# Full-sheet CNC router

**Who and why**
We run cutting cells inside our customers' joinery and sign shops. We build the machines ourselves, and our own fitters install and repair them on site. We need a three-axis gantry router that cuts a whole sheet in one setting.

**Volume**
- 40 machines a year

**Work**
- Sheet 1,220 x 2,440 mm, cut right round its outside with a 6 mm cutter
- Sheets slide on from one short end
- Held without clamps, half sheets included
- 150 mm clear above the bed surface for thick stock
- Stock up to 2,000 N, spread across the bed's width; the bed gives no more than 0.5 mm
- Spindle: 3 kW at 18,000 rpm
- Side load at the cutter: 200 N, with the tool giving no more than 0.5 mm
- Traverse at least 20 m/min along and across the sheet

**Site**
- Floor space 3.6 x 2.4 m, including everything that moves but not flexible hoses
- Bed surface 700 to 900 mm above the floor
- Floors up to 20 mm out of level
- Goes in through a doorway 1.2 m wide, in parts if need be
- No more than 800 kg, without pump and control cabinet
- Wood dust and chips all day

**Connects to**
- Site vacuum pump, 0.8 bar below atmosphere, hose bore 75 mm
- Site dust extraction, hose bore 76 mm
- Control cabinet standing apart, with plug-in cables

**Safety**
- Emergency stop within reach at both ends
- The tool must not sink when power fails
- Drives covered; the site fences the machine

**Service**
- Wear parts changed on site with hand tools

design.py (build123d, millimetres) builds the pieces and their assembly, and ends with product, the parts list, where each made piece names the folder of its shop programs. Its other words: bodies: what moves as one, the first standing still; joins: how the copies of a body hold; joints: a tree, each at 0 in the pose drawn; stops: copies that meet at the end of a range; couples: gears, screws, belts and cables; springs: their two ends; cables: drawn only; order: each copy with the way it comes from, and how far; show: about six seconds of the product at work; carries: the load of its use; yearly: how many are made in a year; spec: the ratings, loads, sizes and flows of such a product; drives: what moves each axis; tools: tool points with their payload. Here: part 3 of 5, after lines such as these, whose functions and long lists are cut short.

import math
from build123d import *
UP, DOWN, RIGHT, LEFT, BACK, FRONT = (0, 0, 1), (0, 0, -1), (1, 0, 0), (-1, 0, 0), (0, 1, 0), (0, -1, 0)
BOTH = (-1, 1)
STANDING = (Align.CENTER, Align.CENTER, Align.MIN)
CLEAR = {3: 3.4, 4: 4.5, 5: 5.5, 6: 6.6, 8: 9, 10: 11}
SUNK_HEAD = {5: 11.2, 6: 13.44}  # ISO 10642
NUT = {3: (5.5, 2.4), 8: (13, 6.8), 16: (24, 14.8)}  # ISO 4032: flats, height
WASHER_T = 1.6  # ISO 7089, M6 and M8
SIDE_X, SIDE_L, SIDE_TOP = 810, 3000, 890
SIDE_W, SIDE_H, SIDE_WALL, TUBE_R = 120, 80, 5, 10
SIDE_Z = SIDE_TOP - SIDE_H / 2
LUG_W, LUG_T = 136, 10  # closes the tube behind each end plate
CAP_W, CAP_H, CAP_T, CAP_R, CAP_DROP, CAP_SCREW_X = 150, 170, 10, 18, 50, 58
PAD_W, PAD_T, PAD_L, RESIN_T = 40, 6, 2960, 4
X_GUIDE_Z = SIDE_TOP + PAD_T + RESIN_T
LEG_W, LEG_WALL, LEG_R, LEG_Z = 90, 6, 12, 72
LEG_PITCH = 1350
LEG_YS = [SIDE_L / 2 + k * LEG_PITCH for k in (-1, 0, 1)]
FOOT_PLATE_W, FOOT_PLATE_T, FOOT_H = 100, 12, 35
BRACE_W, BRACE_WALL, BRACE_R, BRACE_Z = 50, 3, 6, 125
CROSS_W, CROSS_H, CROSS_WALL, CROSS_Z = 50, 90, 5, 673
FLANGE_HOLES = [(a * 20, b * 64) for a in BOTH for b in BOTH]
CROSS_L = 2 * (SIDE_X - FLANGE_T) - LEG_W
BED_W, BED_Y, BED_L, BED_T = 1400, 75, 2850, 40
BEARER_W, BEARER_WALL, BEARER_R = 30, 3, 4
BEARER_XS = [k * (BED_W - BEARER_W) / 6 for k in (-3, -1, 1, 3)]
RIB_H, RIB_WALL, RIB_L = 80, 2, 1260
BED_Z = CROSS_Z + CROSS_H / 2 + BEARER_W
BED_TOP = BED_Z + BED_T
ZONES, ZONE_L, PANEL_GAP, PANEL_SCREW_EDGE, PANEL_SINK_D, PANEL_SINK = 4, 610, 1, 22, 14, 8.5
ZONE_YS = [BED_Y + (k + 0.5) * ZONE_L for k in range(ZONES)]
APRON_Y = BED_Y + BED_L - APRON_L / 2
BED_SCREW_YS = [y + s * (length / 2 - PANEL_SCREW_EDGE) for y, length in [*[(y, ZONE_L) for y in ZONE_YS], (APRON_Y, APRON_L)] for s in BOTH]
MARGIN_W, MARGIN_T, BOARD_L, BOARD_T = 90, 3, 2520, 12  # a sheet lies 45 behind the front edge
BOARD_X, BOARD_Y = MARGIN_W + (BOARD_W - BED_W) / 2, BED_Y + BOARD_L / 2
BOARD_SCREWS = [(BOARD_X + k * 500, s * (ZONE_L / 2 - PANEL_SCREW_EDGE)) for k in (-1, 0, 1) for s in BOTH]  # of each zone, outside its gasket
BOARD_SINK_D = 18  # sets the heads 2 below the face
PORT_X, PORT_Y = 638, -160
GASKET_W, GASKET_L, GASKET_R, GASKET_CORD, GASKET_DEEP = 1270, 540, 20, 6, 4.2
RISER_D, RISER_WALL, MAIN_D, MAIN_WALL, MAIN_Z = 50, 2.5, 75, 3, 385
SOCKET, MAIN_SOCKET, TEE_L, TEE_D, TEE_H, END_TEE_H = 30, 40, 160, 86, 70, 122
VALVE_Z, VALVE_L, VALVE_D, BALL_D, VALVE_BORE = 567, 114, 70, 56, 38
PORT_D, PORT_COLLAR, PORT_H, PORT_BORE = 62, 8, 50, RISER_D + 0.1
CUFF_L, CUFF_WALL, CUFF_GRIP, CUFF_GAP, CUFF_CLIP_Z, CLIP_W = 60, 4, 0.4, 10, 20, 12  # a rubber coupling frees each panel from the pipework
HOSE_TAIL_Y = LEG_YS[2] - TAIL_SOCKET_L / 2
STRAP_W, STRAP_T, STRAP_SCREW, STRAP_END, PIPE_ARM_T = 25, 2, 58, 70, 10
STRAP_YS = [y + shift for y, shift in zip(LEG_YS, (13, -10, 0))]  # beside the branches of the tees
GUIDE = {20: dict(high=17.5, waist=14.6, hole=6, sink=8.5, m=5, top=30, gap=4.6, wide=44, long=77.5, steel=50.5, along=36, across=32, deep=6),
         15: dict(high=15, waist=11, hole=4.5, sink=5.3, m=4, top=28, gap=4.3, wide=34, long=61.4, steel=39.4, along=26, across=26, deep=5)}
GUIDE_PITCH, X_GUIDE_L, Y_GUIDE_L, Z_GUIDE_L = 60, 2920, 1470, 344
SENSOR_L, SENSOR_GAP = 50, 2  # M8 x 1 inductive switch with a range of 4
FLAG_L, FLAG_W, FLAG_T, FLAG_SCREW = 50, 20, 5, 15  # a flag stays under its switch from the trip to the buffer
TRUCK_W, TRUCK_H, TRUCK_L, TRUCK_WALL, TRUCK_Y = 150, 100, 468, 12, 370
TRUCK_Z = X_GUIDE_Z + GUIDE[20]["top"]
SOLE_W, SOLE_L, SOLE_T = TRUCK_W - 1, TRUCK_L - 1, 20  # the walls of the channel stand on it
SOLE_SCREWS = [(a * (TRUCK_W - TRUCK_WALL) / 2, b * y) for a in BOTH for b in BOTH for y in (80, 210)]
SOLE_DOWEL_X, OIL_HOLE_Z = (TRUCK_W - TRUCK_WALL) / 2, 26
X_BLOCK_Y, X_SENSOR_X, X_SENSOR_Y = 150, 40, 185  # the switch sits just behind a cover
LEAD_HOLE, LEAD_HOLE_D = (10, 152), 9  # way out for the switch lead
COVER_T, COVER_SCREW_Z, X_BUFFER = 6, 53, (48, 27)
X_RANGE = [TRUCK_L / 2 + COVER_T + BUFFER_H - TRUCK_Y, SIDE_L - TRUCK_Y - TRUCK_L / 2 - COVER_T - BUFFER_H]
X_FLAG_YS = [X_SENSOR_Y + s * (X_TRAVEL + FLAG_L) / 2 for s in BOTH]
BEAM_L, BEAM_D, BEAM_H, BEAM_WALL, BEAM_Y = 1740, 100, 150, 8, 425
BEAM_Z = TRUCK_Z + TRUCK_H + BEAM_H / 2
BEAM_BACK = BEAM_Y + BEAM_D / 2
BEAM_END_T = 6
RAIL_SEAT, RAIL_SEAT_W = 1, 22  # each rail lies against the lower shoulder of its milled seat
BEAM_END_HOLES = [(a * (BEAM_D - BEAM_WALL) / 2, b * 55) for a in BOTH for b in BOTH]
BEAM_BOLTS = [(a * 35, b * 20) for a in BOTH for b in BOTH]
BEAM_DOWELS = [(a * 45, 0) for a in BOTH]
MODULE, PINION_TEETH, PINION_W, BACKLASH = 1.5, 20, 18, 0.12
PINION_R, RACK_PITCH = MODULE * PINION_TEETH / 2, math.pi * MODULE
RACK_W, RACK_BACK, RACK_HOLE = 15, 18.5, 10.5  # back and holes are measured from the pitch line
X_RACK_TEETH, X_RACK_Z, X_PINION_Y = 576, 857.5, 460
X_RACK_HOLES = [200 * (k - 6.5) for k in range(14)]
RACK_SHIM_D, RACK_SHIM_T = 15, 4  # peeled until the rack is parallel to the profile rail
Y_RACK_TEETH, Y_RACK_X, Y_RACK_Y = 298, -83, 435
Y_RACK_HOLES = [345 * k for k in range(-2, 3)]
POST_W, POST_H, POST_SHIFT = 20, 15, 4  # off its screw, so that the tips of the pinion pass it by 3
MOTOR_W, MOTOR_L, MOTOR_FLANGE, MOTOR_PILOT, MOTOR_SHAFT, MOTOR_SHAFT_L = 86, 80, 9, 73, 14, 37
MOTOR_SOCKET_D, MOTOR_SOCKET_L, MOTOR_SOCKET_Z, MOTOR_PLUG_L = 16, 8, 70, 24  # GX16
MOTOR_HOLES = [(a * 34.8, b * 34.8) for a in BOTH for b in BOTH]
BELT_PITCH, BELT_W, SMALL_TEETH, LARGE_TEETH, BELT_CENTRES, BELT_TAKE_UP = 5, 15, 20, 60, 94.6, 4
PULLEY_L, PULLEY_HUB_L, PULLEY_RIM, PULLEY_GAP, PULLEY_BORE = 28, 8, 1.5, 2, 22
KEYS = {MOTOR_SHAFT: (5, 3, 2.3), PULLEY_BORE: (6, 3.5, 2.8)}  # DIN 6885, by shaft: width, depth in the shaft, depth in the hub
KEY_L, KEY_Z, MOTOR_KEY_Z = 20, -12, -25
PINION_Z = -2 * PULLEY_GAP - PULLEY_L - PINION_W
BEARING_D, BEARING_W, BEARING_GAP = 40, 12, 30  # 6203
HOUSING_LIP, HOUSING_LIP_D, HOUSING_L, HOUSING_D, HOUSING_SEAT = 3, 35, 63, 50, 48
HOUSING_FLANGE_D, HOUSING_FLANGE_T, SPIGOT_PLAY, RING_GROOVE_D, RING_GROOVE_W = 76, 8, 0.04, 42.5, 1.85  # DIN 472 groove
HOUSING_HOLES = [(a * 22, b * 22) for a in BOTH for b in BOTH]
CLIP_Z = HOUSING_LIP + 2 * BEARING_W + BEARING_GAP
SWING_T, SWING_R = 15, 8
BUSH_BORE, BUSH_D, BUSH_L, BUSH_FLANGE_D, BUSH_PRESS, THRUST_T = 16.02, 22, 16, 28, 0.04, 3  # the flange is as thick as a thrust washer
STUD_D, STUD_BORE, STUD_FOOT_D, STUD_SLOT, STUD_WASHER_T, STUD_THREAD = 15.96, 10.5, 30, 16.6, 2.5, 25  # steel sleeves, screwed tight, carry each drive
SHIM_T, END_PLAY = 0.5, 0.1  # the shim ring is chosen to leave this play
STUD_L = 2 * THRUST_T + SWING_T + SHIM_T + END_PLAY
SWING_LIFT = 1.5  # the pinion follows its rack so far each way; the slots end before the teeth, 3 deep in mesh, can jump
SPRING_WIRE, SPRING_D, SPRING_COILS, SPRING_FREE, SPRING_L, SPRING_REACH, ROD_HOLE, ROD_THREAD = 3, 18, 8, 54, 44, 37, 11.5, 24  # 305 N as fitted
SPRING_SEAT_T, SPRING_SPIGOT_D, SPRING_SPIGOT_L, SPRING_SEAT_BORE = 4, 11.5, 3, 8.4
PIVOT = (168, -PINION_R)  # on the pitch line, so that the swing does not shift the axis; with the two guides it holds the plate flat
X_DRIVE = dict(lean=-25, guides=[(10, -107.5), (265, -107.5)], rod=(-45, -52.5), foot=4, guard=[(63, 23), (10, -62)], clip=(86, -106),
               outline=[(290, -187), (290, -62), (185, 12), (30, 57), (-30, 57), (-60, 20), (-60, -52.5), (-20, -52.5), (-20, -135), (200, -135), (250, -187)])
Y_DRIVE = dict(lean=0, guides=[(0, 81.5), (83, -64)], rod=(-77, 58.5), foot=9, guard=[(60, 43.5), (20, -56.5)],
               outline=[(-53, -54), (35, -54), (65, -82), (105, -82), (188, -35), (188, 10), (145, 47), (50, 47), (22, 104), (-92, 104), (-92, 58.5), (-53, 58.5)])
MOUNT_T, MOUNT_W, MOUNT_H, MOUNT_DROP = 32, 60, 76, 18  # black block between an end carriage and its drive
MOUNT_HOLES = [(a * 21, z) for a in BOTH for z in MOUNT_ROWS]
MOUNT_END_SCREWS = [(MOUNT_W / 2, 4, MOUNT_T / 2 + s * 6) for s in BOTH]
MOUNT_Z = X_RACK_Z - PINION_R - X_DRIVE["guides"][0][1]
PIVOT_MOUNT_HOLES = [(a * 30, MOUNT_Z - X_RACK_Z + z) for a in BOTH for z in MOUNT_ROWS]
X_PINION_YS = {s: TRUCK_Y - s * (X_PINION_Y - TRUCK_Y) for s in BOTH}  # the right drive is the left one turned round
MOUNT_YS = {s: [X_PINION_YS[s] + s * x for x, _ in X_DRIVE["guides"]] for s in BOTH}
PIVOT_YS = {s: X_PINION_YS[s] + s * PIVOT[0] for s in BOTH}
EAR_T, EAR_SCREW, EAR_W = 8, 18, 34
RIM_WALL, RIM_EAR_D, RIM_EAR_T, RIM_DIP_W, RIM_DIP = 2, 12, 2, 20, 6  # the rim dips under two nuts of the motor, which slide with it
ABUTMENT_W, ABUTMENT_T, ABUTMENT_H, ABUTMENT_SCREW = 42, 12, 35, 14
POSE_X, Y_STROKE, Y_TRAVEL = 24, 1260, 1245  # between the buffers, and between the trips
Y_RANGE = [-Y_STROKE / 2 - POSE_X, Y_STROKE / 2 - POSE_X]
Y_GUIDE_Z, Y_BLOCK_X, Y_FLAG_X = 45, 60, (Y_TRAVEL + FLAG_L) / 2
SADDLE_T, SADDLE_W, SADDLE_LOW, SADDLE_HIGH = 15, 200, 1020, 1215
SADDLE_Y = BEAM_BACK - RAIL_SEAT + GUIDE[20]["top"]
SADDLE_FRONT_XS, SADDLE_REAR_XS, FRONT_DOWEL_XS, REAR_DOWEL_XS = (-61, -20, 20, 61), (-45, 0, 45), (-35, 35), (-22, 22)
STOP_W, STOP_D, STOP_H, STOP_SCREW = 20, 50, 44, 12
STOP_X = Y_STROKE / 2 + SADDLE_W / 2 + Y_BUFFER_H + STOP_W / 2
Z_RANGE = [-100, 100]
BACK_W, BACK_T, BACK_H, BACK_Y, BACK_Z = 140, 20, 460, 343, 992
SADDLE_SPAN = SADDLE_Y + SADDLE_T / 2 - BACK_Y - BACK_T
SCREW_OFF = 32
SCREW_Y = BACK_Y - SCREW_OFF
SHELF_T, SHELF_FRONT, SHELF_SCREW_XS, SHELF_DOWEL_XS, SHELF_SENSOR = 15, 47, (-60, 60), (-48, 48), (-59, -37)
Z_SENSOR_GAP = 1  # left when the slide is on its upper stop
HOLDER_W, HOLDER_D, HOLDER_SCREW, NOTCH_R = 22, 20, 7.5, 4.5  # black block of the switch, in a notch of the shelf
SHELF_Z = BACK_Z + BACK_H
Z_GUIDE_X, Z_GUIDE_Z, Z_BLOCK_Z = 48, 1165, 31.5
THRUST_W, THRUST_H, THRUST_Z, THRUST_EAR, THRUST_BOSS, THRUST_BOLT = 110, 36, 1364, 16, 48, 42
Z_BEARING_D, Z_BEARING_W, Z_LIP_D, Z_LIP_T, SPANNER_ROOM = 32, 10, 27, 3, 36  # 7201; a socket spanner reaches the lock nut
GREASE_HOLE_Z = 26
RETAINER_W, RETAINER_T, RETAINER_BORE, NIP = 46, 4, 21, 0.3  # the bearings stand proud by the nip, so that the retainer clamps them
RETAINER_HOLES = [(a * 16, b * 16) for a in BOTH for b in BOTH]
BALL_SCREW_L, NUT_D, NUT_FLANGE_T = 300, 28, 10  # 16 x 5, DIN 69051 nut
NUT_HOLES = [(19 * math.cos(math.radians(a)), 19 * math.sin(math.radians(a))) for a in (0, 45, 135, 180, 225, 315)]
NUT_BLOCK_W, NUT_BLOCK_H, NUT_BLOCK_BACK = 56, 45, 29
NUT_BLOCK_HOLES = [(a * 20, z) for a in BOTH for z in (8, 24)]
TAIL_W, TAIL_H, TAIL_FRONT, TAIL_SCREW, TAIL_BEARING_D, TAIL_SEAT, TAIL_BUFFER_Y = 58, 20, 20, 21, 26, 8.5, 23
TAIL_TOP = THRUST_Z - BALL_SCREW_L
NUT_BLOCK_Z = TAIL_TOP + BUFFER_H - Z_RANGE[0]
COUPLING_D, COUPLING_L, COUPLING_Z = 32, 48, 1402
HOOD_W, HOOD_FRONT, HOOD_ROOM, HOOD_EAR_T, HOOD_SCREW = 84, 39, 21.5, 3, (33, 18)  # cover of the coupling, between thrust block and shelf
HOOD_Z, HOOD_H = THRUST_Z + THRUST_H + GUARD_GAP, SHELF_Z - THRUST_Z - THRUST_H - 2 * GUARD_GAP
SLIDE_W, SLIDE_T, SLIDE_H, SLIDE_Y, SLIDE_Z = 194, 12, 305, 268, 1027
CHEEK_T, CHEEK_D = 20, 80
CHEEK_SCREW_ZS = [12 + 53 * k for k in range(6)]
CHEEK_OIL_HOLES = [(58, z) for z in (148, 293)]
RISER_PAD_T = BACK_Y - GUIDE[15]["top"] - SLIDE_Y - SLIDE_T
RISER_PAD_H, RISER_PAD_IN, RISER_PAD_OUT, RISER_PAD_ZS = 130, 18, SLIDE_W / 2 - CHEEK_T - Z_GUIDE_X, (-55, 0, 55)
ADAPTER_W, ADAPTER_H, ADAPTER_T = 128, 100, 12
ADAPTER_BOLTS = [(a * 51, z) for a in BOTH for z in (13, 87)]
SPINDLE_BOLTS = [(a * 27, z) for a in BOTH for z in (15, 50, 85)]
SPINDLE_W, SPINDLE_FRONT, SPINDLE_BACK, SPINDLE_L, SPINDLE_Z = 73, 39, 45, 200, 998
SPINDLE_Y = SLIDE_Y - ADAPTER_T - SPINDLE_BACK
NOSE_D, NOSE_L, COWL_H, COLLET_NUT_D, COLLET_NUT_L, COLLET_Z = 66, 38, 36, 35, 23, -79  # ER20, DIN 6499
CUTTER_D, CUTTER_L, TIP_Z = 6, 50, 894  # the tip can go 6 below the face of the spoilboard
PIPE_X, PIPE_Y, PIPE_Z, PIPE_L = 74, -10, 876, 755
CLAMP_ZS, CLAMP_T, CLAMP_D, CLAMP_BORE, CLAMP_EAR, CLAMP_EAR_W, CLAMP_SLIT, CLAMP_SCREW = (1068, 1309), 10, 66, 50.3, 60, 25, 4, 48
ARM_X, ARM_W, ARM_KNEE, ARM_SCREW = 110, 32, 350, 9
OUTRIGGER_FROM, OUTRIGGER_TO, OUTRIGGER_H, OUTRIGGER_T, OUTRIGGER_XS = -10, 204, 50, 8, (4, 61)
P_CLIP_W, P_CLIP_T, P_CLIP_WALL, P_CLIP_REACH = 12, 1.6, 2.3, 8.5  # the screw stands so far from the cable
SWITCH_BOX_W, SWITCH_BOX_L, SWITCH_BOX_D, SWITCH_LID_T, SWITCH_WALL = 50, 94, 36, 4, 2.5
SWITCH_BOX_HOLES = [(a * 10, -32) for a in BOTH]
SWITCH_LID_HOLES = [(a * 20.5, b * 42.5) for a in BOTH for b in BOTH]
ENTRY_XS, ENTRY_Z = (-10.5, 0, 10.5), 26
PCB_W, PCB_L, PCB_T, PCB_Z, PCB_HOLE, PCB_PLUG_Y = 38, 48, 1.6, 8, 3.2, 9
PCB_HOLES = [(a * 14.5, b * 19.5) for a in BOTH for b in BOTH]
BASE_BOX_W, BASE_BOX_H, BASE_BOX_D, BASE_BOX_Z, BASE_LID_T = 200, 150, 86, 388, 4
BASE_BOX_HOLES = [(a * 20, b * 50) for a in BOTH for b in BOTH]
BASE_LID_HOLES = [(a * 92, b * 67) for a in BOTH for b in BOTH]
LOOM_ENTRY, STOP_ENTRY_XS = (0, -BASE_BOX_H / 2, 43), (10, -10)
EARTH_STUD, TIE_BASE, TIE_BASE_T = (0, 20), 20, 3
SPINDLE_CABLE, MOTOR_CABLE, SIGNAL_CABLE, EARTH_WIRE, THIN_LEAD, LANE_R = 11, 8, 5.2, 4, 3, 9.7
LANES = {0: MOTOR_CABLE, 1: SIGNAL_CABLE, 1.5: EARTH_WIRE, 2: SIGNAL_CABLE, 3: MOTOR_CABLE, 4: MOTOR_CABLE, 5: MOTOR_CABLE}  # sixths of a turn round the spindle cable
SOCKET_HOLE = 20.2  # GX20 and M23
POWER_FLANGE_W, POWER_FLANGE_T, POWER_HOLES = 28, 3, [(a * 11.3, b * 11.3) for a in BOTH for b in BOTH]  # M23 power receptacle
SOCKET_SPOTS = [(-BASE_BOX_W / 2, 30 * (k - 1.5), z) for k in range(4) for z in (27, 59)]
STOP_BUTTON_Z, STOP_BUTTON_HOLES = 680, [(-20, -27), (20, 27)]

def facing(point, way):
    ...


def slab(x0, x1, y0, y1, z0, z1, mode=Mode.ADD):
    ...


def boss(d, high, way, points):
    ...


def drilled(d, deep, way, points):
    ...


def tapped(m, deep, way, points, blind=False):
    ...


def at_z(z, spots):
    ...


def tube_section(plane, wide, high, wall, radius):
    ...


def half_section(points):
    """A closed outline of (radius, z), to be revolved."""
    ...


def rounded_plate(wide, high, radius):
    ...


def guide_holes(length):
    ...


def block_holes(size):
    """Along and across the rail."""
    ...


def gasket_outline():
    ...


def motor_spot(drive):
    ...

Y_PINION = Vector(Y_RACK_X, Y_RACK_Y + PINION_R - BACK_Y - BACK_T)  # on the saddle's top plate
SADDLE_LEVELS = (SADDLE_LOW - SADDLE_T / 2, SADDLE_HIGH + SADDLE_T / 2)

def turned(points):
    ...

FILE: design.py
def make_grommet(bore, hole, wall):
    a, b = bore / 2, hole / 2
    return turned([(a, -wall - 1.5), (b + 1.2, -wall - 1.5), (b + 1.2, -wall), (b, -wall), (b, 0), (b + 1.2, 0), (b + 1.2, 1.5), (a, 1.5)])


def make_loom_grommet():
    with BuildPart() as grommet:
        add(make_grommet(SPINDLE_CABLE, 42, SWITCH_WALL))
        for k, d in LANES.items():
            drilled(d, SWITCH_WALL + 3, UP, [Vector(-LANE_R, 0, 1.5).rotate(Axis.Z, -60 * k)])
    return grommet.part


def make_switch_box():
    with BuildPart() as box:
        extrude(rounded_plate(SWITCH_BOX_W, SWITCH_BOX_L, 4), SWITCH_WALL)
        extrude(tube_section(Plane.XY, SWITCH_BOX_W, SWITCH_BOX_L, SWITCH_WALL, 4), SWITCH_BOX_D)
        boss(8, SWITCH_BOX_D, UP, at_z(0, SWITCH_LID_HOLES))
        boss(6.5, PCB_Z, UP, at_z(0, PCB_HOLES))
        tapped(3, 8, UP, at_z(SWITCH_BOX_D, SWITCH_LID_HOLES))
        tapped(3, 6, UP, at_z(PCB_Z, PCB_HOLES))
        drilled(CLEAR[4], SWITCH_WALL, DOWN, at_z(0, SWITCH_BOX_HOLES))
        drilled(7, SWITCH_WALL, BACK, [(x, SWITCH_BOX_L / 2, ENTRY_Z) for x in ENTRY_XS])
    return box.part


def make_switch_box_lid():
    with BuildPart() as lid:
        extrude(rounded_plate(SWITCH_BOX_W, SWITCH_BOX_L, 4), SWITCH_LID_T)
        chamfer(lid.edges().group_by(Axis.Z)[-1], 1)
        drilled(CLEAR[3], SWITCH_LID_T, DOWN, at_z(0, SWITCH_LID_HOLES))
    return lid.part


def make_base_box():
    with BuildPart() as box:
        extrude(rounded_plate(BASE_BOX_W, BASE_BOX_H, 6), SWITCH_WALL)
        extrude(tube_section(Plane.XY, BASE_BOX_W, BASE_BOX_H, SWITCH_WALL, 6), BASE_BOX_D)
        boss(13, BASE_BOX_D, UP, at_z(0, BASE_LID_HOLES))
        tapped(4, 12, UP, at_z(BASE_BOX_D, BASE_LID_HOLES))
        drilled(CLEAR[5], SWITCH_WALL, DOWN, at_z(0, [*BASE_BOX_HOLES, EARTH_STUD]))
        drilled(42, SWITCH_WALL, FRONT, [LOOM_ENTRY])
        drilled(SOCKET_HOLE, SWITCH_WALL, LEFT, SOCKET_SPOTS)
        drilled(CLEAR[3], SWITCH_WALL, LEFT, [Vector(SOCKET_SPOTS[-1]) + Vector(0, y, z) for y, z in POWER_HOLES])
        drilled(7, SWITCH_WALL, BACK, [(x, BASE_BOX_H / 2, ENTRY_Z) for x in STOP_ENTRY_XS])
    return box.part


def make_base_box_lid():
    with BuildPart() as lid:
        extrude(rounded_plate(BASE_BOX_W, BASE_BOX_H, 6), BASE_LID_T)
        chamfer(lid.edges().group_by(Axis.Z)[-1], 1.5)
        drilled(CLEAR[4], BASE_LID_T, DOWN, at_z(0, BASE_LID_HOLES))
    return lid.part


def make_socket(pins):
    with BuildPart() as socket:
        revolve(half_section([(0, -12), (7, -12), (7, -8.5), (10, -8.5), (10, -2.5), (12, -2.5), (12, 0), (10, 0), (10, 13), (8.5, 13), (8.5, 2), (0, 2)]), Axis.Z)
        with PolarLocations(5.5, pins):
            Cylinder(1, 10, align=STANDING)
        slab(-1, 1, 7.5, 9, 2, 13)  # key
    return socket.part


def make_power_socket():
    face = SWITCH_WALL + POWER_FLANGE_T
    with BuildPart() as socket:
        revolve(half_section([(0, -12), (10, -12), (10, face), (11.5, face), (11.5, 30), (10, 30), (10, 12), (0, 12)]), Axis.Z)
        extrude(Pos(0, 0, SWITCH_WALL) * rounded_plate(POWER_FLANGE_W, POWER_FLANGE_W, 2), POWER_FLANGE_T)
        drilled(3.2, POWER_FLANGE_T, UP, at_z(face, POWER_HOLES))
        boss(2, 24, UP, [(-6, 0, 0), (0, 6, 0), (6, 0, 0)])
        boss(2, 27, UP, [(0, 0, 0)])  # earth makes first and breaks last
        boss(1, 22, UP, [(s * 1.5, -7.5, 0) for s in BOTH])
        slab(-1, 1, 9, 10.5, 12, 30)  # key
    return socket.part


def make_stop_base():
    with BuildPart() as base:
        extrude(rounded_plate(68, 68, 6), SWITCH_WALL)
        extrude(tube_section(Plane.XY, 68, 68, SWITCH_WALL, 6), 27)
        slab(-12, 12, -14, 14, 0, 27)  # two contact blocks
        boss(18, 16, FRONT, [(0, -34, 14)])  # gland
        drilled(SIGNAL_CABLE, 19, FRONT, [(0, -50, 14)])
        drilled(CLEAR[4], SWITCH_WALL, DOWN, at_z(0, STOP_BUTTON_HOLES))
    return base.part


def make_stop_lid():
    with BuildPart() as lid:
        extrude(tube_section(Plane.XY.offset(27), 68, 68, SWITCH_WALL, 6), 26)
        extrude(Pos(0, 0, 53) * rounded_plate(68, 68, 6), -SWITCH_WALL)
        boss(29.5, 15, UP, [(0, 0, 53)])
        drilled(18.2, 18, UP, [(0, 0, 68)])
    return lid.part


def make_stop_button():
    return turned([(0, 47), (11, 47), (11, 50.5), (9, 50.5), (9, 73), (20, 73), (20, 86), (15, 91), (0, 92)])


def make_zone_gasket():
    with BuildPart() as gasket:  # the spoilboard squeezes it by 30%
        extrude(gasket_outline(), GASKET_CORD)
    return gasket.part


# ---- Where each copy sits, in the order of assembly
# Machine screws and set screws on the moving bodies are set with medium threadlocker.

PLACES, BODIES = {}, {"frame": []}
JOINS, JOINTS, STOPS, COUPLES, SPRINGS, DRIVES, LEADS, CLIPS = [], [], [], [], [], [], {}, {}
BENCHES = [[]]  # the order's steps; the last list is the group that is being built


def spot(place, point=(0, 0, 0)):
    return [round(v, 3) for v in (place * Pos(*point)).position]


def way(place, direction=UP):
    return [round(v, 6) for v in (place * Pos(*direction)).position - place.position]


def frame(origin, x, z):
    return Location(Plane(origin, x, z))


def copies(piece, body, places):
    known = PLACES.setdefault(piece, [])
    names = [f"{piece}-{len(known) + k + 1}" for k in range(len(places))]
    known.extend(places)
    BODIES.setdefault(body, []).extend(names)
    return names


def step(names, side=None, travel=60, **more):
    BENCHES[-1].append({"put": names, **({"from": side, "travel": travel} if side else {}), **more})
    return names


def fit(piece, body, places, side=None, travel=60, **more):
    return step(copies(piece, body, places), side, travel, **more)


def unit(parts, side=None, travel=60):
    """The parts of one bought unit, as (piece, body, place)."""
    return step([copies(piece, body, [place])[0] for piece, body, place in parts], side, travel)


def screws(piece, body, place, side, points):
    """Screws whose heads bear at the points of that place."""
    length = int(piece.rpartition("x")[2])
    return fit(piece, body, [place * facing(p, side) for p in points], way(place, side), length + 20)


def join(kind, firsts, seconds):
    JOINS.extend([a, b, kind] for a, b in zip(firsts, seconds * len(firsts) if len(seconds) == 1 else seconds))


def dowels(body, place, side, points, holder, deep=10):
    join("press", fit("Dowel", body, [place * facing(p, side) * Pos(0, 0, -deep) for p in points], way(place, side), 30), holder)


def buffers(body, place, side, points, piece="Buffer"):
    return fit(piece, body, [place * facing(p, side) for p in points], way(place, side), 15)


def flag(body, place):
    fit("Limit flag", body, [place], way(place))
    screws("Countersunk screw M5x12", body, place, UP, [(s * FLAG_SCREW, 0, FLAG_T) for s in BOTH])


def p_clip(piece, body, place):
    fit(piece, body, [place], way(place), 20)
    screws("Button screw M5x10", body, place, UP, [(0, 0, P_CLIP_T)])
    return place


def begin():
    BENCHES.append([])


def mount(name, side=None, travel=100, **more):
    steps = BENCHES.pop()
    BENCHES[-1].append({"group": name, "steps": steps})
    step(["@" + name], side, travel, **more)


def hinge(name, on, place, axis=UP, **more):
    JOINTS.append({"name": name, "type": "hinge", "on": on, "moves": name, "at": spot(place), "axis": way(place, axis), **more})


def guide(rail, size, length, screw, body, place, rider, block_spots, turns=(0, 0)):
    """A profile rail with its screws and blocks. A block is turned round where its grease nipple would face its neighbour too closely."""
    g = GUIDE[size]
    fit(rail, body, [place], way(place))
    screws(screw, body, place, UP, [(x, 0, g["high"] - g["sink"]) for x in guide_holes(length)])
    for x, turn in zip(sorted(block_spots), turns):
        fit(f"Guide block {size}", rider, [place * Pos(x, 0, 0) * Rot(0, 0, turn)], way(place, RIGHT), length / 2 - x + 80)


def side_of(s, y, z):
    """The middle of a side frame, with +x outboard."""
    return Pos(s * SIDE_X, y, z) * Rot(0, 0, 90 - 90 * s)


def x_rack_place(s):
    return frame((s * (SIDE_X + SIDE_W / 2 + RACK_SHIM_T), SIDE_L / 2, X_RACK_Z), (0, -s, 0), (s, 0, 0))


HERE, HEAD, BEAM = Location(), Pos(POSE_X, 0, 0), Pos(0, BEAM_Y, BEAM_Z)
HAND = {-1: "left", 1: "right"}
Y_RACK = Pos(Y_RACK_X, Y_RACK_Y, BEAM_Z + BEAM_H / 2 + POST_H)
SADDLE_TOP = HEAD * Pos(0, BACK_Y + BACK_T, SADDLE_HIGH)
SPINDLE = HEAD * Pos(0, SPINDLE_Y, SPINDLE_Z)


def build_frame():
    pads = []
    for s, kinds in ((-1, ("Tray leg", "Tray leg", "Button leg")), (1, ("Leg", "Leg", "Leg"))):
        begin()  # MIG fillets in a fixture; the pad is stitched
        rail = fit("Side rail", "frame", [side_of(s, SIDE_L / 2, SIDE_Z)])
        pad = fit("Rail pad", "frame", [side_of(s, SIDE_L / 2, SIDE_TOP + PAD_T / 2)], UP)
        join("weld", pad, rail)
        pads += pad
        for y, side in ((LUG_T, FRONT), (SIDE_L - LUG_T, BACK)):
            join("weld", fit("Rail lug", "frame", [frame((s * SIDE_X, y, SIDE_Z), RIGHT, side)], side), rail)
        legs = []
        for k, (kind, y) in enumerate(zip(kinds, LEG_YS), 1):
            begin()
            legs += fit(kind, "frame", [side_of(s, y, LEG_Z)])
            join("weld", fit("Leg nut plate", "frame", [side_of(s, y, CROSS_Z) * frame((LEG_WALL - LEG_W / 2, 0, 0), BACK, RIGHT)], UP, 250), legs[-1:])
            mount(f"{HAND[s]} leg {k}", DOWN)
        join("weld", legs, rail)
        braces = fit("Brace", "frame", [side_of(s, y + LEG_PITCH / 2, BRACE_Z) for y in LEG_YS[:2]], (s, 0, 0), 120)
        join("weld", braces * 2, legs[:2] + legs[1:])
        join("weld", fit("Foot plate", "frame", [side_of(s, y, LEG_Z - FOOT_PLATE_T) for y in LEG_YS], DOWN), legs)
        if s > 0:
            join("weld", fit("Pipe arm", "frame", [Pos(PORT_X, y, MAIN_Z + TEE_D / 2) for y in STRAP_YS], LEFT), legs)
            join("weld", fit("Stop bracket", "frame", [STOP_BRACKET], RIGHT), legs[:1])
        for y in LEG_YS:
            begin()
            fit("Levelling foot", "frame", [side_of(s, y, FOOT_H)])
            fit("Nut M16", "frame", [side_of(s, y, LEG_Z - FOOT_PLATE_T - NUT[16][1])], UP, 90)
            mount(f"{HAND[s]} foot {LEG_YS.index(y) + 1}", DOWN)
        if s < 0:
            mount("left side frame")
            for k, y in enumerate(LEG_YS):
                begin()
                tube = fit("Cross tube", "frame", [Pos(0, y, CROSS_Z)])
                for a in BOTH:
                    join("weld", fit("Cross flange", "frame", [frame((a * CROSS_L / 2, y, CROSS_Z), BACK, (a, 0, 0))], (a, 0, 0)), tube)
                if k == 1:
                    join("weld", fit("Cross rib", "frame", [Pos(0, y, CROSS_Z - (CROSS_H + RIB_H) / 2) * Rot(0, 0, 90)], DOWN), tube)
                mount(f"cross member {k + 1}", RIGHT)
        else:
            mount("right side frame", RIGHT)
        screws("Cap screw M10x30", "frame", HERE, (-s, 0, 0), [(s * CROSS_L / 2, at + y, CROSS_Z + z) for at in LEG_YS for y, z in FLANGE_HOLES])
    # Both beds are poured at once on the levelled frame, through a gutter that joins them, and so set in one plane.
    join("glue", fit("Rail bed", "frame", [side_of(s, SIDE_L / 2, X_GUIDE_Z) for s in BOTH], in_place="poured"), pads)
    for holder, places in LEAD_TIES.items():
        join("glue", fit("Lead tie", "frame", places, way(places[0]), 100), [holder])


def build_plumbing(panels):
    """The pipework is solvent cemented on the bench, hangs in three straps and meets the panels in rubber couplings."""
    ports, cuffs = [Pos(PORT_X, y + PORT_Y, 0) for y in ZONE_YS], []
    flanges = fit("Zone flange", "frame", [p * Pos(0, 0, BED_Z) for p in ports], DOWN)
    join("glue", flanges, panels)
    for k, p in enumerate(ports, 1):
        middle = p * Pos(0, 0, BED_Z - PORT_H - CUFF_GAP / 2) * Rot(0, 0, 180)
        begin()
        cuffs += fit("Rubber coupling", "frame", [middle * Pos(0, 0, -CUFF_L / 2)])
        for s in BOTH:
            join("clamp", fit("Coupling clip", "frame", [middle * Pos(0, 0, s * CUFF_CLIP_Z - CLIP_W / 2)], (0, 0, s)), cuffs[-1:])
        mount(f"coupling {k}", DOWN, 50)
    begin()
    risers, last = [], None
    for k, p in enumerate(ports):
        name, place, at_valve = f"zone valve {k + 1}", p * Pos(0, 0, MAIN_Z), p * Pos(0, 0, VALVE_Z)
        tee = fit("Tee", "frame", [place], BACK) if k else fit("End tee", "frame", [place])
        join("glue", last or fit("Manifold plug", "frame", [place * facing((0, -TEE_L / 2, 0), FRONT)], FRONT), tee)
        last = fit("Manifold pipe" if k < ZONES - 1 else "Outlet pipe", "frame", [place * facing((0, TEE_L / 2 - MAIN_SOCKET, 0), BACK)], BACK)
        nipple = fit("Nipple" if k else "Short nipple", "frame", [place * Pos(0, 0, (TEE_H if k else END_TEE_H) - SOCKET)], UP)
        valve = unit([("Valve body", "frame", at_valve), ("Valve handle", name, at_valve)], UP)
        hinge(name, "frame", at_valve, RIGHT, range=[0, 90], holds_by=valve)
        risers += fit("Riser", "frame", [at_valve * Pos(0, 0, VALVE_L / 2 - SOCKET)], UP)
        join("glue", last + nipple + valve[:1] + risers[-1:], tee + tee + nipple + valve[:1])
    join("glue", fit("Hose tail", "frame", [facing((PORT_X, HOSE_TAIL_Y, MAIN_Z), BACK)], BACK), last)
    mount("manifold", DOWN)
    join("clamp", cuffs * 2, flanges + risers)
    for y in STRAP_YS:
        fit("Pipe strap", "frame", [Pos(PORT_X, y, MAIN_Z)], DOWN, 100)
        screws("Cap screw M6x10", "frame", Pos(PORT_X, y, MAIN_Z), DOWN, [(s * STRAP_SCREW, 0, TEE_D / 2 - STRAP_T) for s in BOTH])


def build_bed():
    for k, x in enumerate(BEARER_XS, 1):
        begin()  # stitched along both sides in turn, clamped to a flat table
        bearer = fit("Bearer", "frame", [Pos(x, BED_Y + BED_L / 2, BED_Z - BEARER_W / 2)])
        join("weld", fit("Bearer rib", "frame", [Pos(x, y + LEG_PITCH / 2, BED_Z - BEARER_W - RIB_H / 2) for y in LEG_YS[:2]], DOWN), bearer)
        join("crimp", fit("Rivet nut", "frame", [Pos(x, y, BED_Z) for y in BED_SCREW_YS], UP), bearer)
        mount(f"bearer {k}", UP, 300)
    fit("Cap screw M5x10", "frame", [Pos(x, y, BED_Z - BEARER_W + BEARER_WALL) for x in BEARER_XS for y in LEG_YS], UP)
    panels = [fit("Plenum panel", "frame", [Pos(0, y, BED_TOP)], UP, 250)[0] for y in ZONE_YS]
    fit("Apron", "frame", [Pos(0, APRON_Y, BED_TOP)], UP, 250)
    fit("Washer M6", "frame", [Pos(x, y, BED_TOP - PANEL_SINK) for x in BEARER_XS for y in BED_SCREW_YS], UP)
    screws("Cap screw M6x50", "frame", HERE, UP, [(x, y, BED_TOP - PANEL_SINK + WASHER_T) for x in BEARER_XS for y in BED_SCREW_YS])
    build_plumbing(panels)
    join("glue", fit("Zone gasket", "frame", [Pos(0, y, BED_TOP - GASKET_DEEP) for y in ZONE_YS], UP), panels)
    join("glue", panels, fit("Margin strip", "frame", [Pos((MARGIN_W - BED_W) / 2, BOARD_Y, BED_TOP + MARGIN_T / 2)], UP, 200))  # on double-sided tape, so that it peels off the screws under it
    fit("Spoilboard", "frame", [Pos(BOARD_X, BOARD_Y, BED_TOP + BOARD_T / 2)], UP, 200)
    screws("Nylon screw M6x25", "frame", HERE, UP, [(x, zone + y, BED_TOP + BOARD_T - (BOARD_SINK_D - SUNK_HEAD[6]) / 2) for zone in ZONE_YS for x, y in BOARD_SCREWS])


def home_switch(name, body, tip, nut_at, nut_side=UP):
    """A switch that looks along -z of tip, and its lock nut."""
    fit("Home switch", body, [tip], way(tip), 70)
    fit("Switch nut", body, [tip * facing((0, 0, nut_at), nut_side)], way(tip, nut_side), 50)
    LEADS[name] = body, tip * Pos(0, 0, SENSOR_L + 4)

def build_gantry():
    JOINTS.append({"name": "X gantry", "type": "slide", "on": "frame", "moves": "gantry", "at": [-SIDE_X, TRUCK_Y, TRUCK_Z], "axis": BACK, "range": X_RANGE})
    for s in BOTH:
        rail = frame((s * SIDE_X, SIDE_L / 2, X_GUIDE_Z), FRONT, UP)  # the left one is set to a straightedge, the right one is tightened as the gantry runs along it
        guide("X guide rail", 20, X_GUIDE_L, "Cap screw M5x25", "frame", rail, "gantry", [SIDE_L / 2 - TRUCK_Y + a * X_BLOCK_Y for a in BOTH])
        for y in X_FLAG_YS:
            flag("frame", side_of(s, SIDE_L / 2, SIDE_TOP) * frame((X_SENSOR_X, y, 0), BACK, UP))
        sole, tip = side_of(s, TRUCK_Y, TRUCK_Z), SIDE_TOP + FLAG_T + SENSOR_GAP - TRUCK_Z
        begin()
        fit("Sole plate", "gantry", [sole])
        home_switch(f"{HAND[s]} X switch", "gantry", sole * Pos(X_SENSOR_X, X_SENSOR_Y, tip), -tip, DOWN)
        mount(f"{HAND[s]} sole", UP)
        screws("Cap screw M5x20", "gantry", sole, UP, [(x, a * X_BLOCK_Y + y, SOLE_T - 5.5) for a in BOTH for y, x in block_holes(20)])
    begin()
    beam = fit("Beam", "gantry", [BEAM])
    for s in BOTH:
        seat = Pos(s * SIDE_X, BEAM_Y, TRUCK_Z + TRUCK_H)
        dowels("gantry", seat, DOWN, at_z(0, BEAM_DOWELS), beam, BEAM_WALL)
        channel = fit(f"{HAND[s].title()} carriage", "gantry", [Pos(s * SIDE_X, TRUCK_Y, TRUCK_Z)], DOWN)
        dowels("gantry", side_of(s, TRUCK_Y, TRUCK_Z), DOWN, [(SOLE_DOWEL_X, 0, SOLE_T)], channel)
        fit("Lead sleeve", "gantry", [Pos(s * (SIDE_X - LEAD_HOLE[0]), TRUCK_Y + LEAD_HOLE[1], TRUCK_Z + TRUCK_H)], UP, 170)
        fit("Nut plate", "gantry", [seat * Pos(0, 0, BEAM_WALL)], (s, 0, 0), 150)
        fit("Cap screw M10x35", "gantry", [seat * facing(p, DOWN) for p in at_z(-TRUCK_WALL, BEAM_BOLTS)], DOWN, 140)
        guide("Y guide rail", 20, Y_GUIDE_L, "Cap screw M5x16", "gantry", frame((0, BEAM_BACK - RAIL_SEAT, BEAM_Z + s * Y_GUIDE_Z), RIGHT, BACK), "carriage", [POSE_X + a * Y_BLOCK_X for a in BOTH], (180, 0))
    fit("Rack post", "gantry", [Y_RACK * Pos(x, -RACK_HOLE, -POST_H / 2) for x in Y_RACK_HOLES], UP)
    fit("Y rack", "gantry", [Y_RACK], UP)
    screws("Cap screw M5x35", "gantry", Y_RACK, UP, [(x, -RACK_HOLE, RACK_W - 5.5) for x in Y_RACK_HOLES])
    fit("Stop block", "gantry", [Pos(s * STOP_X, BEAM_BACK + STOP_D / 2, BEAM_Z) for s in BOTH], BACK)
    screws("Cap screw M6x60", "gantry", HERE, BACK, [(s * STOP_X, BEAM_BACK + STOP_D, BEAM_Z + a * STOP_SCREW) for s in BOTH for a in BOTH])
    for s in BOTH:
        flag("gantry", frame((s * Y_FLAG_X, BEAM_BACK, BEAM_Z), RIGHT, BACK))
    mount("bridge", UP)  # it is squared about the dowel in each sole
    for s in BOTH:
        fit("Cap screw M6x35", "gantry", [side_of(s, TRUCK_Y, TRUCK_Z) * facing(p, DOWN) for p in at_z(0, SOLE_SCREWS)], DOWN, 165)
        fit("Rack shim", "frame", [x_rack_place(s) * Pos(x, -RACK_HOLE, -RACK_SHIM_T) for x in X_RACK_HOLES], (s, 0, 0))
        fit("X rack", "frame", [x_rack_place(s)], (s, 0, 0))
        screws("Cap screw M5x20", "frame", x_rack_place(s), UP, [(x, -RACK_HOLE, RACK_W - 5.5) for x in X_RACK_HOLES])
        end = frame((s * BEAM_L / 2, BEAM_Y, BEAM_Z), BACK, (s, 0, 0))
        fit("Beam end plate", "gantry", [end], (s, 0, 0))
        screws("Button screw M4x16", "gantry", end, UP, at_z(BEAM_END_T, BEAM_END_HOLES))
        truck = Pos(s * SIDE_X, TRUCK_Y, TRUCK_Z)
        screws("Button screw M4x10", "gantry", truck, (-s, 0, 0), [(-s * TRUCK_W / 2, 0, OIL_HOLE_Z)])
        for a, y, reach in zip(BOTH, (0, SIDE_L), X_RANGE):
            side, face = (0, a, 0), a * (TRUCK_L / 2 + COVER_T)
            fit("Carriage cover", "gantry", [truck * frame((0, face - a * COVER_T / 2, TRUCK_H / 2), (s, 0, 0), (0, -s, 0))], side)
            screws("Button screw M4x12", "gantry", truck, side, [(b * (TRUCK_W - TRUCK_WALL) / 2, face, COVER_SCREW_Z) for b in BOTH])
            buffer = buffers("gantry", truck, side, [(s * X_BUFFER[0], face, X_BUFFER[1])])
            cap = frame((s * SIDE_X, y, SIDE_Z), (-a, 0, 0), side)
            STOPS.append({"joint": "X gantry", "at": reach, "between": buffer + fit("Rail end plate", "frame", [cap], side)})
            screws("Button screw M6x18", "frame", cap, UP, [(b * CAP_SCREW_X, 0, CAP_T) for b in BOTH])


def motor(name, body, rotor, place, turn, kind="Motor", extras=()):
    """A motor whose lead leaves toward -y of place, turned so far, with the key in its shaft."""
    begin()
    pair = unit([(kind, body, place * Rot(0, 0, turn)), (f"{kind} rotor", rotor, place), *extras])[:2]
    fit("Key", rotor, [place * Pos(0, 0, MOTOR_KEY_Z)], way(place, RIGHT))
    mount(name, way(place))
    socket = place * Rot(0, 0, turn) * facing((0, -MOTOR_W / 2 - MOTOR_SOCKET_L, MOTOR_SOCKET_Z), FRONT)
    return pair, socket


def motor_plug(name, body, socket, kind="Motor"):
    fit(f"{kind} plug", body, [socket], way(socket), 20)
    LEADS[name] = body, socket * Pos(0, 0, MOTOR_PLUG_L)


def bearing(size, outer, inner, place, side):
    return unit([(f"Bearing {size} outer", outer, place), (f"Bearing {size} inner", inner, place)], side)


def set_screw(m, length, body, place, d):
    """Through a pulley's hub onto the key of a shaft of that size."""
    wide, deep, _ = KEYS[d]
    screws(f"Set screw M{m}x{length}", body, place, RIGHT, [(d / 2 + wide - deep + length, 0, -PULLEY_GAP - PULLEY_HUB_L / 2)])


def build_drive(name, axis, on, rack, rack_place, along, out, drive, hand, lead_turn):
    """A belt and pinion drive, so far along its rack and so far out from the rack's seat. hand = -1 has the pivot at -x."""
    swing, pinion, rotor = f"{name} swing", f"{name} pinion", f"{name} rotor"
    base = rack_place * Pos(along, PINION_R, out)
    rod, at_motor, pivot, *slots = (base * Pos(hand * p[0], p[1], 0) for p in (drive["rod"], tuple(motor_spot(drive)), PIVOT, *drive["guides"]))
    studs, letter = [p * Pos(0, 0, -THRUST_T) for p in (pivot, *slots)], axis[0]
    shaft = base * Rot(0, 0, -90 - math.degrees(along / PINION_R))
    outward, inward, to_rack = way(base), way(base, DOWN), way(base, FRONT)
    fit(f"{letter} swing stud", on, studs, outward)
    fit("Thrust washer", on, studs, outward)
    begin()
    plate = fit(f"{letter} swing plate", swing, [base * Pos(0, 0, SWING_T / 2) * Rot(0, 90 - 90 * hand, 0)])
    join("press", fit("Bush", swing, [pivot * Pos(0, 0, SWING_T)], outward), plate)
    housing = fit("Bearing housing", swing, [base], outward)
    screws("Cap screw M5x20", swing, base, UP, at_z(SWING_T + HOUSING_FLANGE_T, HOUSING_HOLES))
    near = bearing(6203, swing, pinion, base * Pos(0, 0, HOUSING_LIP), outward)
    pair, socket = motor(f"{name} motor", swing, rotor, at_motor * Pos(0, 0, SWING_T), lead_turn)
    screws("Cap screw M6x30", swing, at_motor, UP, at_z(SWING_T + MOTOR_FLANGE, MOTOR_HOLES))
    fit("Flange nut", swing, [at_motor * facing(p, DOWN) for p in at_z(0, MOTOR_HOLES)], inward)
    begin()
    gear = fit("Pinion shaft", pinion, [shaft])
    fit("Pulley key", pinion, [shaft * Pos(0, 0, KEY_Z)], way(shaft, RIGHT))
    large = fit("Large pulley", pinion, [shaft * Pos(0, 0, -PULLEY_GAP)], outward, 110)
    set_screw(5, 10, pinion, shaft, PULLEY_BORE)
    mount(pinion, inward)  # a tube backs the near inner ring, so that no pressing force passes through the balls
    fit("Bearing spacer", swing, [base * Pos(0, 0, HOUSING_LIP + BEARING_W)], outward)
    far = bearing(6203, swing, pinion, base * Pos(0, 0, CLIP_Z - BEARING_W), outward)  # pressed by its inner ring, with a cup that bottoms on the shaft's end
    join("snap", fit("Bore circlip", swing, [base * Pos(0, 0, CLIP_Z)], outward), housing)
    join("press", [near[1], far[1]], gear)
    join("snap", fit("Shaft circlip", pinion, [shaft * Pos(0, 0, CLIP_Z)], outward), gear)
    motor_plug(f"{name} motor", swing, socket)
    small = fit("Small pulley", rotor, [at_motor * Pos(0, 0, -PULLEY_GAP)], inward)
    set_screw(4, 5, rotor, at_motor, MOTOR_SHAFT)
    belt = fit("Belt", swing, [base * Pos(0, 0, -PULLEY_GAP - (PULLEY_L + PULLEY_HUB_L) / 2) * Rot(0, 0, 90 + hand * (drive["lean"] - 90))], in_place="wound")  # endless; it goes on together with the small pulley
    if drive is X_DRIVE:
        fit("X belt guard", swing, [base], inward)
        screws("Tapping screw 3.5x25", swing, base, UP, [(hand * x, y, SWING_T) for x, y in drive["guard"]])
        CLIPS[name] = p_clip("Motor cable clip", swing, base * Pos(hand * drive["clip"][0], drive["clip"][1], SWING_T))
    mount(f"{name} drive", outward, 150)
    fit("Thrust washer", on, [p * Pos(0, 0, SWING_T + END_PLAY) for p in slots], outward, 20)
    fit("Shim ring", on, [p * Pos(0, 0, STUD_L - SHIM_T) for p in studs], outward, 20)
    fit("Stud washer", on, [p * Pos(0, 0, STUD_L) for p in studs], outward, 20)
    screws("Cap screw M10x50", on, HERE, outward, [spot(p, (0, 0, STUD_L + STUD_WASHER_T)) for p in studs])
    seat = rod * facing((0, -SPRING_REACH, SWING_T / 2), FRONT)
    fit("Nut M8", swing, [seat * Pos(0, 0, -SPRING_REACH)], outward)
    spring = fit("Mesh spring", on, [seat], outward)
    fit("Spring seat", swing, [seat * facing((0, 0, SPRING_L + SPRING_SEAT_T), DOWN)], to_rack)
    screws("Cap screw M8x100", swing, seat, UP, [(0, 0, SPRING_L + SPRING_SEAT_T)])
    lift = round(math.degrees(SWING_LIFT / PIVOT[0]), 2)
    hinge(swing, on, pivot * Pos(0, 0, SWING_T - 3), (0, 0, -hand), range=[0, lift])
    hinge(pinion, swing, base * Pos(0, 0, HOUSING_LIP + BEARING_W / 2))
    hinge(rotor, swing, at_motor * Pos(0, 0, SWING_T + 5))
    STOPS.append({"joint": swing, "at": 0, "between": [gear[0], rack]})
    SPRINGS.append({"copy": spring[0], "from": [on, spot(seat)], "to": [swing, spot(seat, (0, 0, SPRING_L))]})
    sense = -sum(way(rack_place, RIGHT))
    COUPLES.append({"follows": pinion, "drive": axis, "ratio": sense * math.degrees(1 / PINION_R), "between": [gear[0], rack]})
    COUPLES.append({"follows": rotor, "drive": pinion, "ratio": LARGE_TEETH / SMALL_TEETH, "between": small + large, "belt": belt[0]})
    DRIVES.append({"joint": axis, "by": pair, "rated": 360, "peak": 500, "speed": 383})  # 1.8 N m running x 3 at a radius of 15; the motor stalls at 900 N, the spring holds the mesh to 980 N


def build_x_drives():
    for s in BOTH:
        for piece, y, z, holes in (("Pivot mount", PIVOT_YS[s], X_RACK_Z, PIVOT_MOUNT_HOLES), *[("Drive mount", y, MOUNT_Z, MOUNT_HOLES) for y in MOUNT_YS[s]]):
            place = frame((s * (SIDE_X + TRUCK_W / 2), y, z), (0, s, 0), (s, 0, 0))
            fit(piece, "gantry", [place], (s, 0, 0))
            screws("Cap screw M6x35", "gantry", place, UP, at_z(MOUNT_T - 6.5, holes))
        screws("Button screw M4x10", "gantry", place, RIGHT, MOUNT_END_SCREWS)
        ear = Pos(s * (SIDE_X + TRUCK_W / 2 + MOUNT_T / 2), MOUNT_YS[s][0], MOUNT_Z - MOUNT_DROP - EAR_T / 2)
        fit("Spring ear", "gantry", [ear * Rot(0, 180, 90 + 90 * s)], (s, 0, 0))
        screws("Cap screw M6x20", "gantry", ear, DOWN, [(0, a * EAR_SCREW, -EAR_T / 2) for a in BOTH])
        out = (TRUCK_W - SIDE_W) / 2 - RACK_SHIM_T + MOUNT_T + X_DRIVE["foot"] + THRUST_T
        build_drive(f"{HAND[s]} X", "X gantry", "gantry", f"X rack-{BOTH.index(s) + 1}", x_rack_place(s), s * (SIDE_L / 2 - X_PINION_YS[s]), out, X_DRIVE, -1, 90 * s)


def build_saddle():
    JOINTS.append({"name": "Y carriage", "type": "slide", "on": "gantry", "moves": "carriage", "at": [POSE_X, SADDLE_Y, BEAM_Z], "axis": RIGHT, "range": Y_RANGE,
                   "after": {"dust pipe.turn": 90}})  # crosswise the brush only sweeps the board, which it covers with the tool left of 420; it is turned lengthwise for cutting and homing
    STOPS.extend({"joint": "Y carriage", "at": at, "between": [f"Y buffer-{k}", f"Stop block-{k}"]} for k, at in enumerate(Y_RANGE, 1))
    rear, tip = HEAD * Pos(0, SADDLE_Y, BEAM_Z), BEAM_BACK + FLAG_T + SENSOR_GAP - SADDLE_Y
    plate = fit("Saddle rear", "carriage", [rear], BACK)
    screws("Cap screw M5x20", "carriage", rear, BACK, [(a * Y_BLOCK_X + x, SADDLE_T, b * Y_GUIDE_Z + z) for a in BOTH for b in BOTH for x, z in block_holes(20)])
    for s in BOTH:
        buffers("carriage", rear, (s, 0, 0), [(s * SADDLE_W / 2, SADDLE_T / 2, 0)], "Y buffer")
    home_switch("Y switch", "carriage", rear * facing((0, tip, 0), BACK), SADDLE_T - tip)
    dowels("carriage", SADDLE_TOP, UP, [(x, SADDLE_SPAN, 0) for x in REAR_DOWEL_XS], plate)
    begin()
    top = fit("Saddle top", "carriage", [SADDLE_TOP])
    fit("Y belt guard", "carriage", [SADDLE_TOP * Pos(Y_PINION)], DOWN)
    fit("Y belt rim", "carriage", [SADDLE_TOP * Pos(Y_PINION) * Pos(0, 0, SADDLE_T)], UP)
    screws("Tapping screw 3.5x25", "carriage", SADDLE_TOP * Pos(Y_PINION), UP, at_z(SADDLE_T + RIM_EAR_T, Y_DRIVE["guard"]))
    mount("saddle deck", UP)
    screws("Cap screw M6x20", "carriage", SADDLE_TOP, UP, [(x, SADDLE_SPAN, SADDLE_T - 6.5) for x in SADDLE_REAR_XS])
    dowels("carriage", SADDLE_TOP, FRONT, [(x, 0, SADDLE_T / 2) for x in FRONT_DOWEL_XS], top)
    bottom = HEAD * Pos(0, BACK_Y + BACK_T, SADDLE_LOW)
    fit("Saddle bottom", "carriage", [bottom], DOWN)
    screws("Cap screw M6x20", "carriage", bottom, DOWN, [(x, SADDLE_SPAN, 6.5 - SADDLE_T) for x in SADDLE_REAR_XS])
    deck = SADDLE_TOP * Pos(Y_PINION.X, Y_PINION.Y, SADDLE_T)
    abutment = deck * Pos(*Y_DRIVE["rod"]) * Pos(0, ABUTMENT_T / 2 - SPRING_REACH, 0)
    fit("Spring abutment", "carriage", [abutment], UP)
    screws("Cap screw M5x45", "carriage", abutment, UP, [(s * ABUTMENT_SCREW, 0, ABUTMENT_H) for s in BOTH])
    build_drive("Y", "Y carriage", "carriage", "Y rack-1", Y_RACK, POSE_X, RACK_W - PINION_Z - PINION_W, Y_DRIVE, 1, -90)


def build_z_unit():
    axis = HEAD * Pos(0, SCREW_Y, 0)
    thrust, tail, nut_seat, shelf = (axis * Pos(0, 0, z) for z in (THRUST_Z, TAIL_TOP, NUT_BLOCK_Z + NUT_BLOCK_H, SHELF_Z))
    begin()
    back = fit("Z back plate", "carriage", [HEAD * Pos(0, BACK_Y, BACK_Z)])
    fit("Clamp outrigger", "carriage", [HEAD * frame((0, BACK_Y + BACK_T, z), RIGHT, BACK) for z in CLAMP_ZS], BACK)
    screws("Cap screw M6x20", "carriage", HEAD, FRONT, [(x, BACK_Y + 6.5, z) for x in OUTRIGGER_XS for z in CLAMP_ZS])
    fit("Pipe clamp", "carriage", [HEAD * Pos(PIPE_X, PIPE_Y, z) for z in CLAMP_ZS], FRONT)
    screws("Countersunk screw M5x20", "carriage", HEAD, BACK, [(PIPE_X + ARM_X + s * ARM_SCREW, BACK_Y + BACK_T + OUTRIGGER_T, z) for s in BOTH for z in CLAMP_ZS])
    mount("Z base", FRONT)
    screws("Cap screw M6x25", "carriage", HEAD, FRONT, [(x, BACK_Y + 6.5, z) for x in SADDLE_FRONT_XS for z in SADDLE_LEVELS])
    for s in BOTH:
        guide("Z guide rail", 15, Z_GUIDE_L, "Cap screw M4x20", "carriage", HEAD * frame((s * Z_GUIDE_X, BACK_Y, Z_GUIDE_Z), UP, FRONT), "slide", [-Z_BLOCK_Z, Z_BLOCK_Z])
    begin()
    screw, nut = unit([("Ball screw", "Z screw", thrust), ("Ball nut", "slide", nut_seat)])
    nut_block = fit("Nut block", "slide", [axis * Pos(0, 0, NUT_BLOCK_Z)], DOWN, 200)
    screws("Cap screw M5x20", "slide", nut_seat, UP, at_z(NUT_FLANGE_T, NUT_HOLES))
    sleeve = fit("Stop sleeve", "slide", [nut_seat * Pos(0, 0, NUT_FLANGE_T)], UP, 200)
    join("glue", sleeve, [nut])
    begin()
    fit("Thrust block", "carriage", [thrust])
    for z in (Z_BEARING_W, 0):
        bearing(7201, "carriage", "Z screw", thrust * Pos(0, 0, z), DOWN)
    retainer = fit("Bearing retainer", "carriage", [thrust * Pos(0, 0, -RETAINER_T)], DOWN)
    screws("Button screw M4x12", "carriage", thrust, DOWN, at_z(-RETAINER_T, RETAINER_HOLES))
    screws("Button screw M4x6", "carriage", thrust, FRONT, [(0, -THRUST_BOSS / 2, GREASE_HOLE_Z)])
    mount("fixed bearing", UP)
    fit("Lock nut", "Z screw", [thrust * Pos(0, 0, 2 * Z_BEARING_W)], UP)
    bearing(6000, "carriage", "Z screw", tail * Pos(0, 0, -8), DOWN)  # a push fit between the shoulder and the circlip
    join("snap", fit("Tail circlip", "Z screw", [tail * Pos(0, 0, -9)], DOWN), [screw])
    fit("Tail block", "carriage", [tail], DOWN)
    low = buffers("carriage", tail, UP, [(0, TAIL_BUFFER_Y, 0)])
    mount("screw set", FRONT)
    bolts = [(s * THRUST_BOLT, SCREW_OFF - THRUST_EAR - WASHER_T, THRUST_H / 2) for s in BOTH]
    fit("Washer M8", "carriage", [thrust * facing(p, BACK) for p in bolts], FRONT)
    screws("Cap screw M8x35", "carriage", thrust, FRONT, bolts)
    screws("Cap screw M6x65", "carriage", tail, FRONT, [(s * TAIL_SCREW, -TAIL_FRONT, -TAIL_H / 2) for s in BOTH])
    join("clamp", fit("Coupling", "Z screw", [axis * Pos(0, 0, COUPLING_Z)], UP), [screw])
    dowels("carriage", shelf, UP, [(x, SCREW_OFF + BACK_T / 2, 0) for x in SHELF_DOWEL_XS], back)
    fit("Motor shelf", "carriage", [shelf], UP)
    screws("Cap screw M6x20", "carriage", shelf, UP, [(x, SCREW_OFF + BACK_T / 2, SHELF_T - 6.5) for x in SHELF_SCREW_XS])
    pair, socket = motor("Z motor", "carriage", "Z screw", shelf * Pos(0, 0, SHELF_T), 180, "Z motor", [("Z brake", "carriage", shelf * Pos(0, 0, SHELF_T + MOTOR_L))])
    motor_plug("Z motor", "carriage", socket, "Z motor")
    screws("Cap screw M6x20", "carriage", shelf, UP, at_z(SHELF_T + MOTOR_FLANGE, MOTOR_HOLES))
    join("clamp", ["Coupling-1"], pair[1:])
    hood = axis * Pos(0, 0, HOOD_Z)
    fit("Coupling cover", "carriage", [hood], FRONT, 100)
    screws("Button screw M4x10", "carriage", hood, FRONT, [(s * HOOD_SCREW[0], SCREW_OFF - HOOD_EAR_T, HOOD_SCREW[1]) for s in BOTH])
    tip = SLIDE_Z + SLIDE_H + Z_RANGE[1] + Z_SENSOR_GAP - SHELF_Z
    holder = shelf * Pos(*SHELF_SENSOR)
    fit("Switch holder", "carriage", [holder], FRONT)
    screws("Cap screw M3x25", "carriage", holder, FRONT, [(s * HOLDER_SCREW, -HOLDER_D / 2, SHELF_T / 2) for s in BOTH])
    home_switch("Z switch", "carriage", holder * Pos(0, 0, tip), SHELF_T - tip)
    for s in BOTH:
        pad = HEAD * Pos(s * Z_GUIDE_X, SLIDE_Y + SLIDE_T, Z_GUIDE_Z) * Rot(0, 90 - 90 * s, 0)
        fit("Guide pad", "slide", [pad], FRONT)
        screws("Cap screw M4x35", "slide", pad, FRONT, [(x, 4.5, a * Z_BLOCK_Z + z) for a in BOTH for z, x in block_holes(15)])
        fit("Slide cheek", "slide", [HEAD * Pos(s * (SLIDE_W - CHEEK_T) / 2, SLIDE_Y + SLIDE_T, SLIDE_Z)], FRONT, 100)
        screws("Button screw M6x30", "slide", pad, RIGHT, [(RISER_PAD_OUT + CHEEK_T, RISER_PAD_T / 2, z) for z in RISER_PAD_ZS])
        screws("Button screw M6x18", "slide", HEAD * Pos(0, SLIDE_Y + SLIDE_T, SLIDE_Z), (s, 0, 0), [(s * SLIDE_W / 2, y, z) for y, z in CHEEK_OIL_HOLES])
    face = HEAD * Pos(0, SLIDE_Y, SLIDE_Z)
    fit("Slide plate", "slide", [face], FRONT)
    screws("Cap screw M6x16", "slide", face, FRONT, [(s * (SLIDE_W - CHEEK_T) / 2, 6.5, z) for s in BOTH for z in CHEEK_SCREW_ZS] + [(x, 6.5, NUT_BLOCK_Z - SLIDE_Z + z) for x, z in NUT_BLOCK_HOLES])
    JOINTS.append({"name": "Z slide", "type": "slide", "on": "carriage", "moves": "slide", "at": spot(nut_seat), "axis": UP, "range": Z_RANGE})
    hinge("Z screw", "carriage", thrust * Pos(0, 0, Z_BEARING_W))
    STOPS.extend({"joint": "Z slide", "at": at, "between": two} for at, two in zip(Z_RANGE, (nut_block + low, sleeve + retainer)))
    COUPLES.append({"follows": "Z screw", "drive": "Z slide", "ratio": -360 / 5, "between": [screw, nut], "unit": True})
    DRIVES.append({"joint": "Z slide", "by": pair, "rated": 1100, "peak": 2200, "speed": 83, "brake": True})  # 1 N m at 1000 rpm on a lead of 5; the brake holds five times the slide


def build_spindle():
    face, collet = HEAD * Pos(0, SLIDE_Y, SLIDE_Z), SPINDLE * Pos(0, 0, COLLET_Z)
    begin()
    fixed = [(f"Spindle {piece}", "slide", SPINDLE * Pos(0, 0, z)) for piece, z in (
        ("housing", 0), ("stator", 0), ("nose", 0), ("plug", 0), ("rating plate", 0), ("cap", 0), ("screw", 0), ("cowl", SPINDLE_L), ("nose bearings", -28), ("tail bearings", 180))]
    unit(fixed + [("Spindle shaft", "spindle", SPINDLE), ("Collet", "spindle", collet), ("Collet nut", "spindle", collet)])
    fit("Spindle plate", "slide", [face], BACK)
    screws("Cap screw M6x16", "slide", face, BACK, [(x, -6.5, z) for x, z in SPINDLE_BOLTS])
    mount("spindle set", FRONT, 150)
    fit("Washer M8", "slide", [face * facing((x, -ADAPTER_T, z), FRONT) for x, z in ADAPTER_BOLTS], FRONT, 120)
    screws("Button screw M8x25", "slide", face, FRONT, [(x, -ADAPTER_T - WASHER_T, z) for x, z in ADAPTER_BOLTS])
    join("clamp", ["Collet-1"], fit("Cutter", "spindle", [HEAD * Pos(0, SPINDLE_Y, TIP_Z)], DOWN, 50))
    hinge("spindle", "slide", SPINDLE * Pos(0, 0, -16))
    DRIVES.append({"joint": "spindle", "by": ["Spindle stator-1", "Spindle shaft-1"], "rated": 1.6, "peak": 2.4, "speed": 18000 * 6})
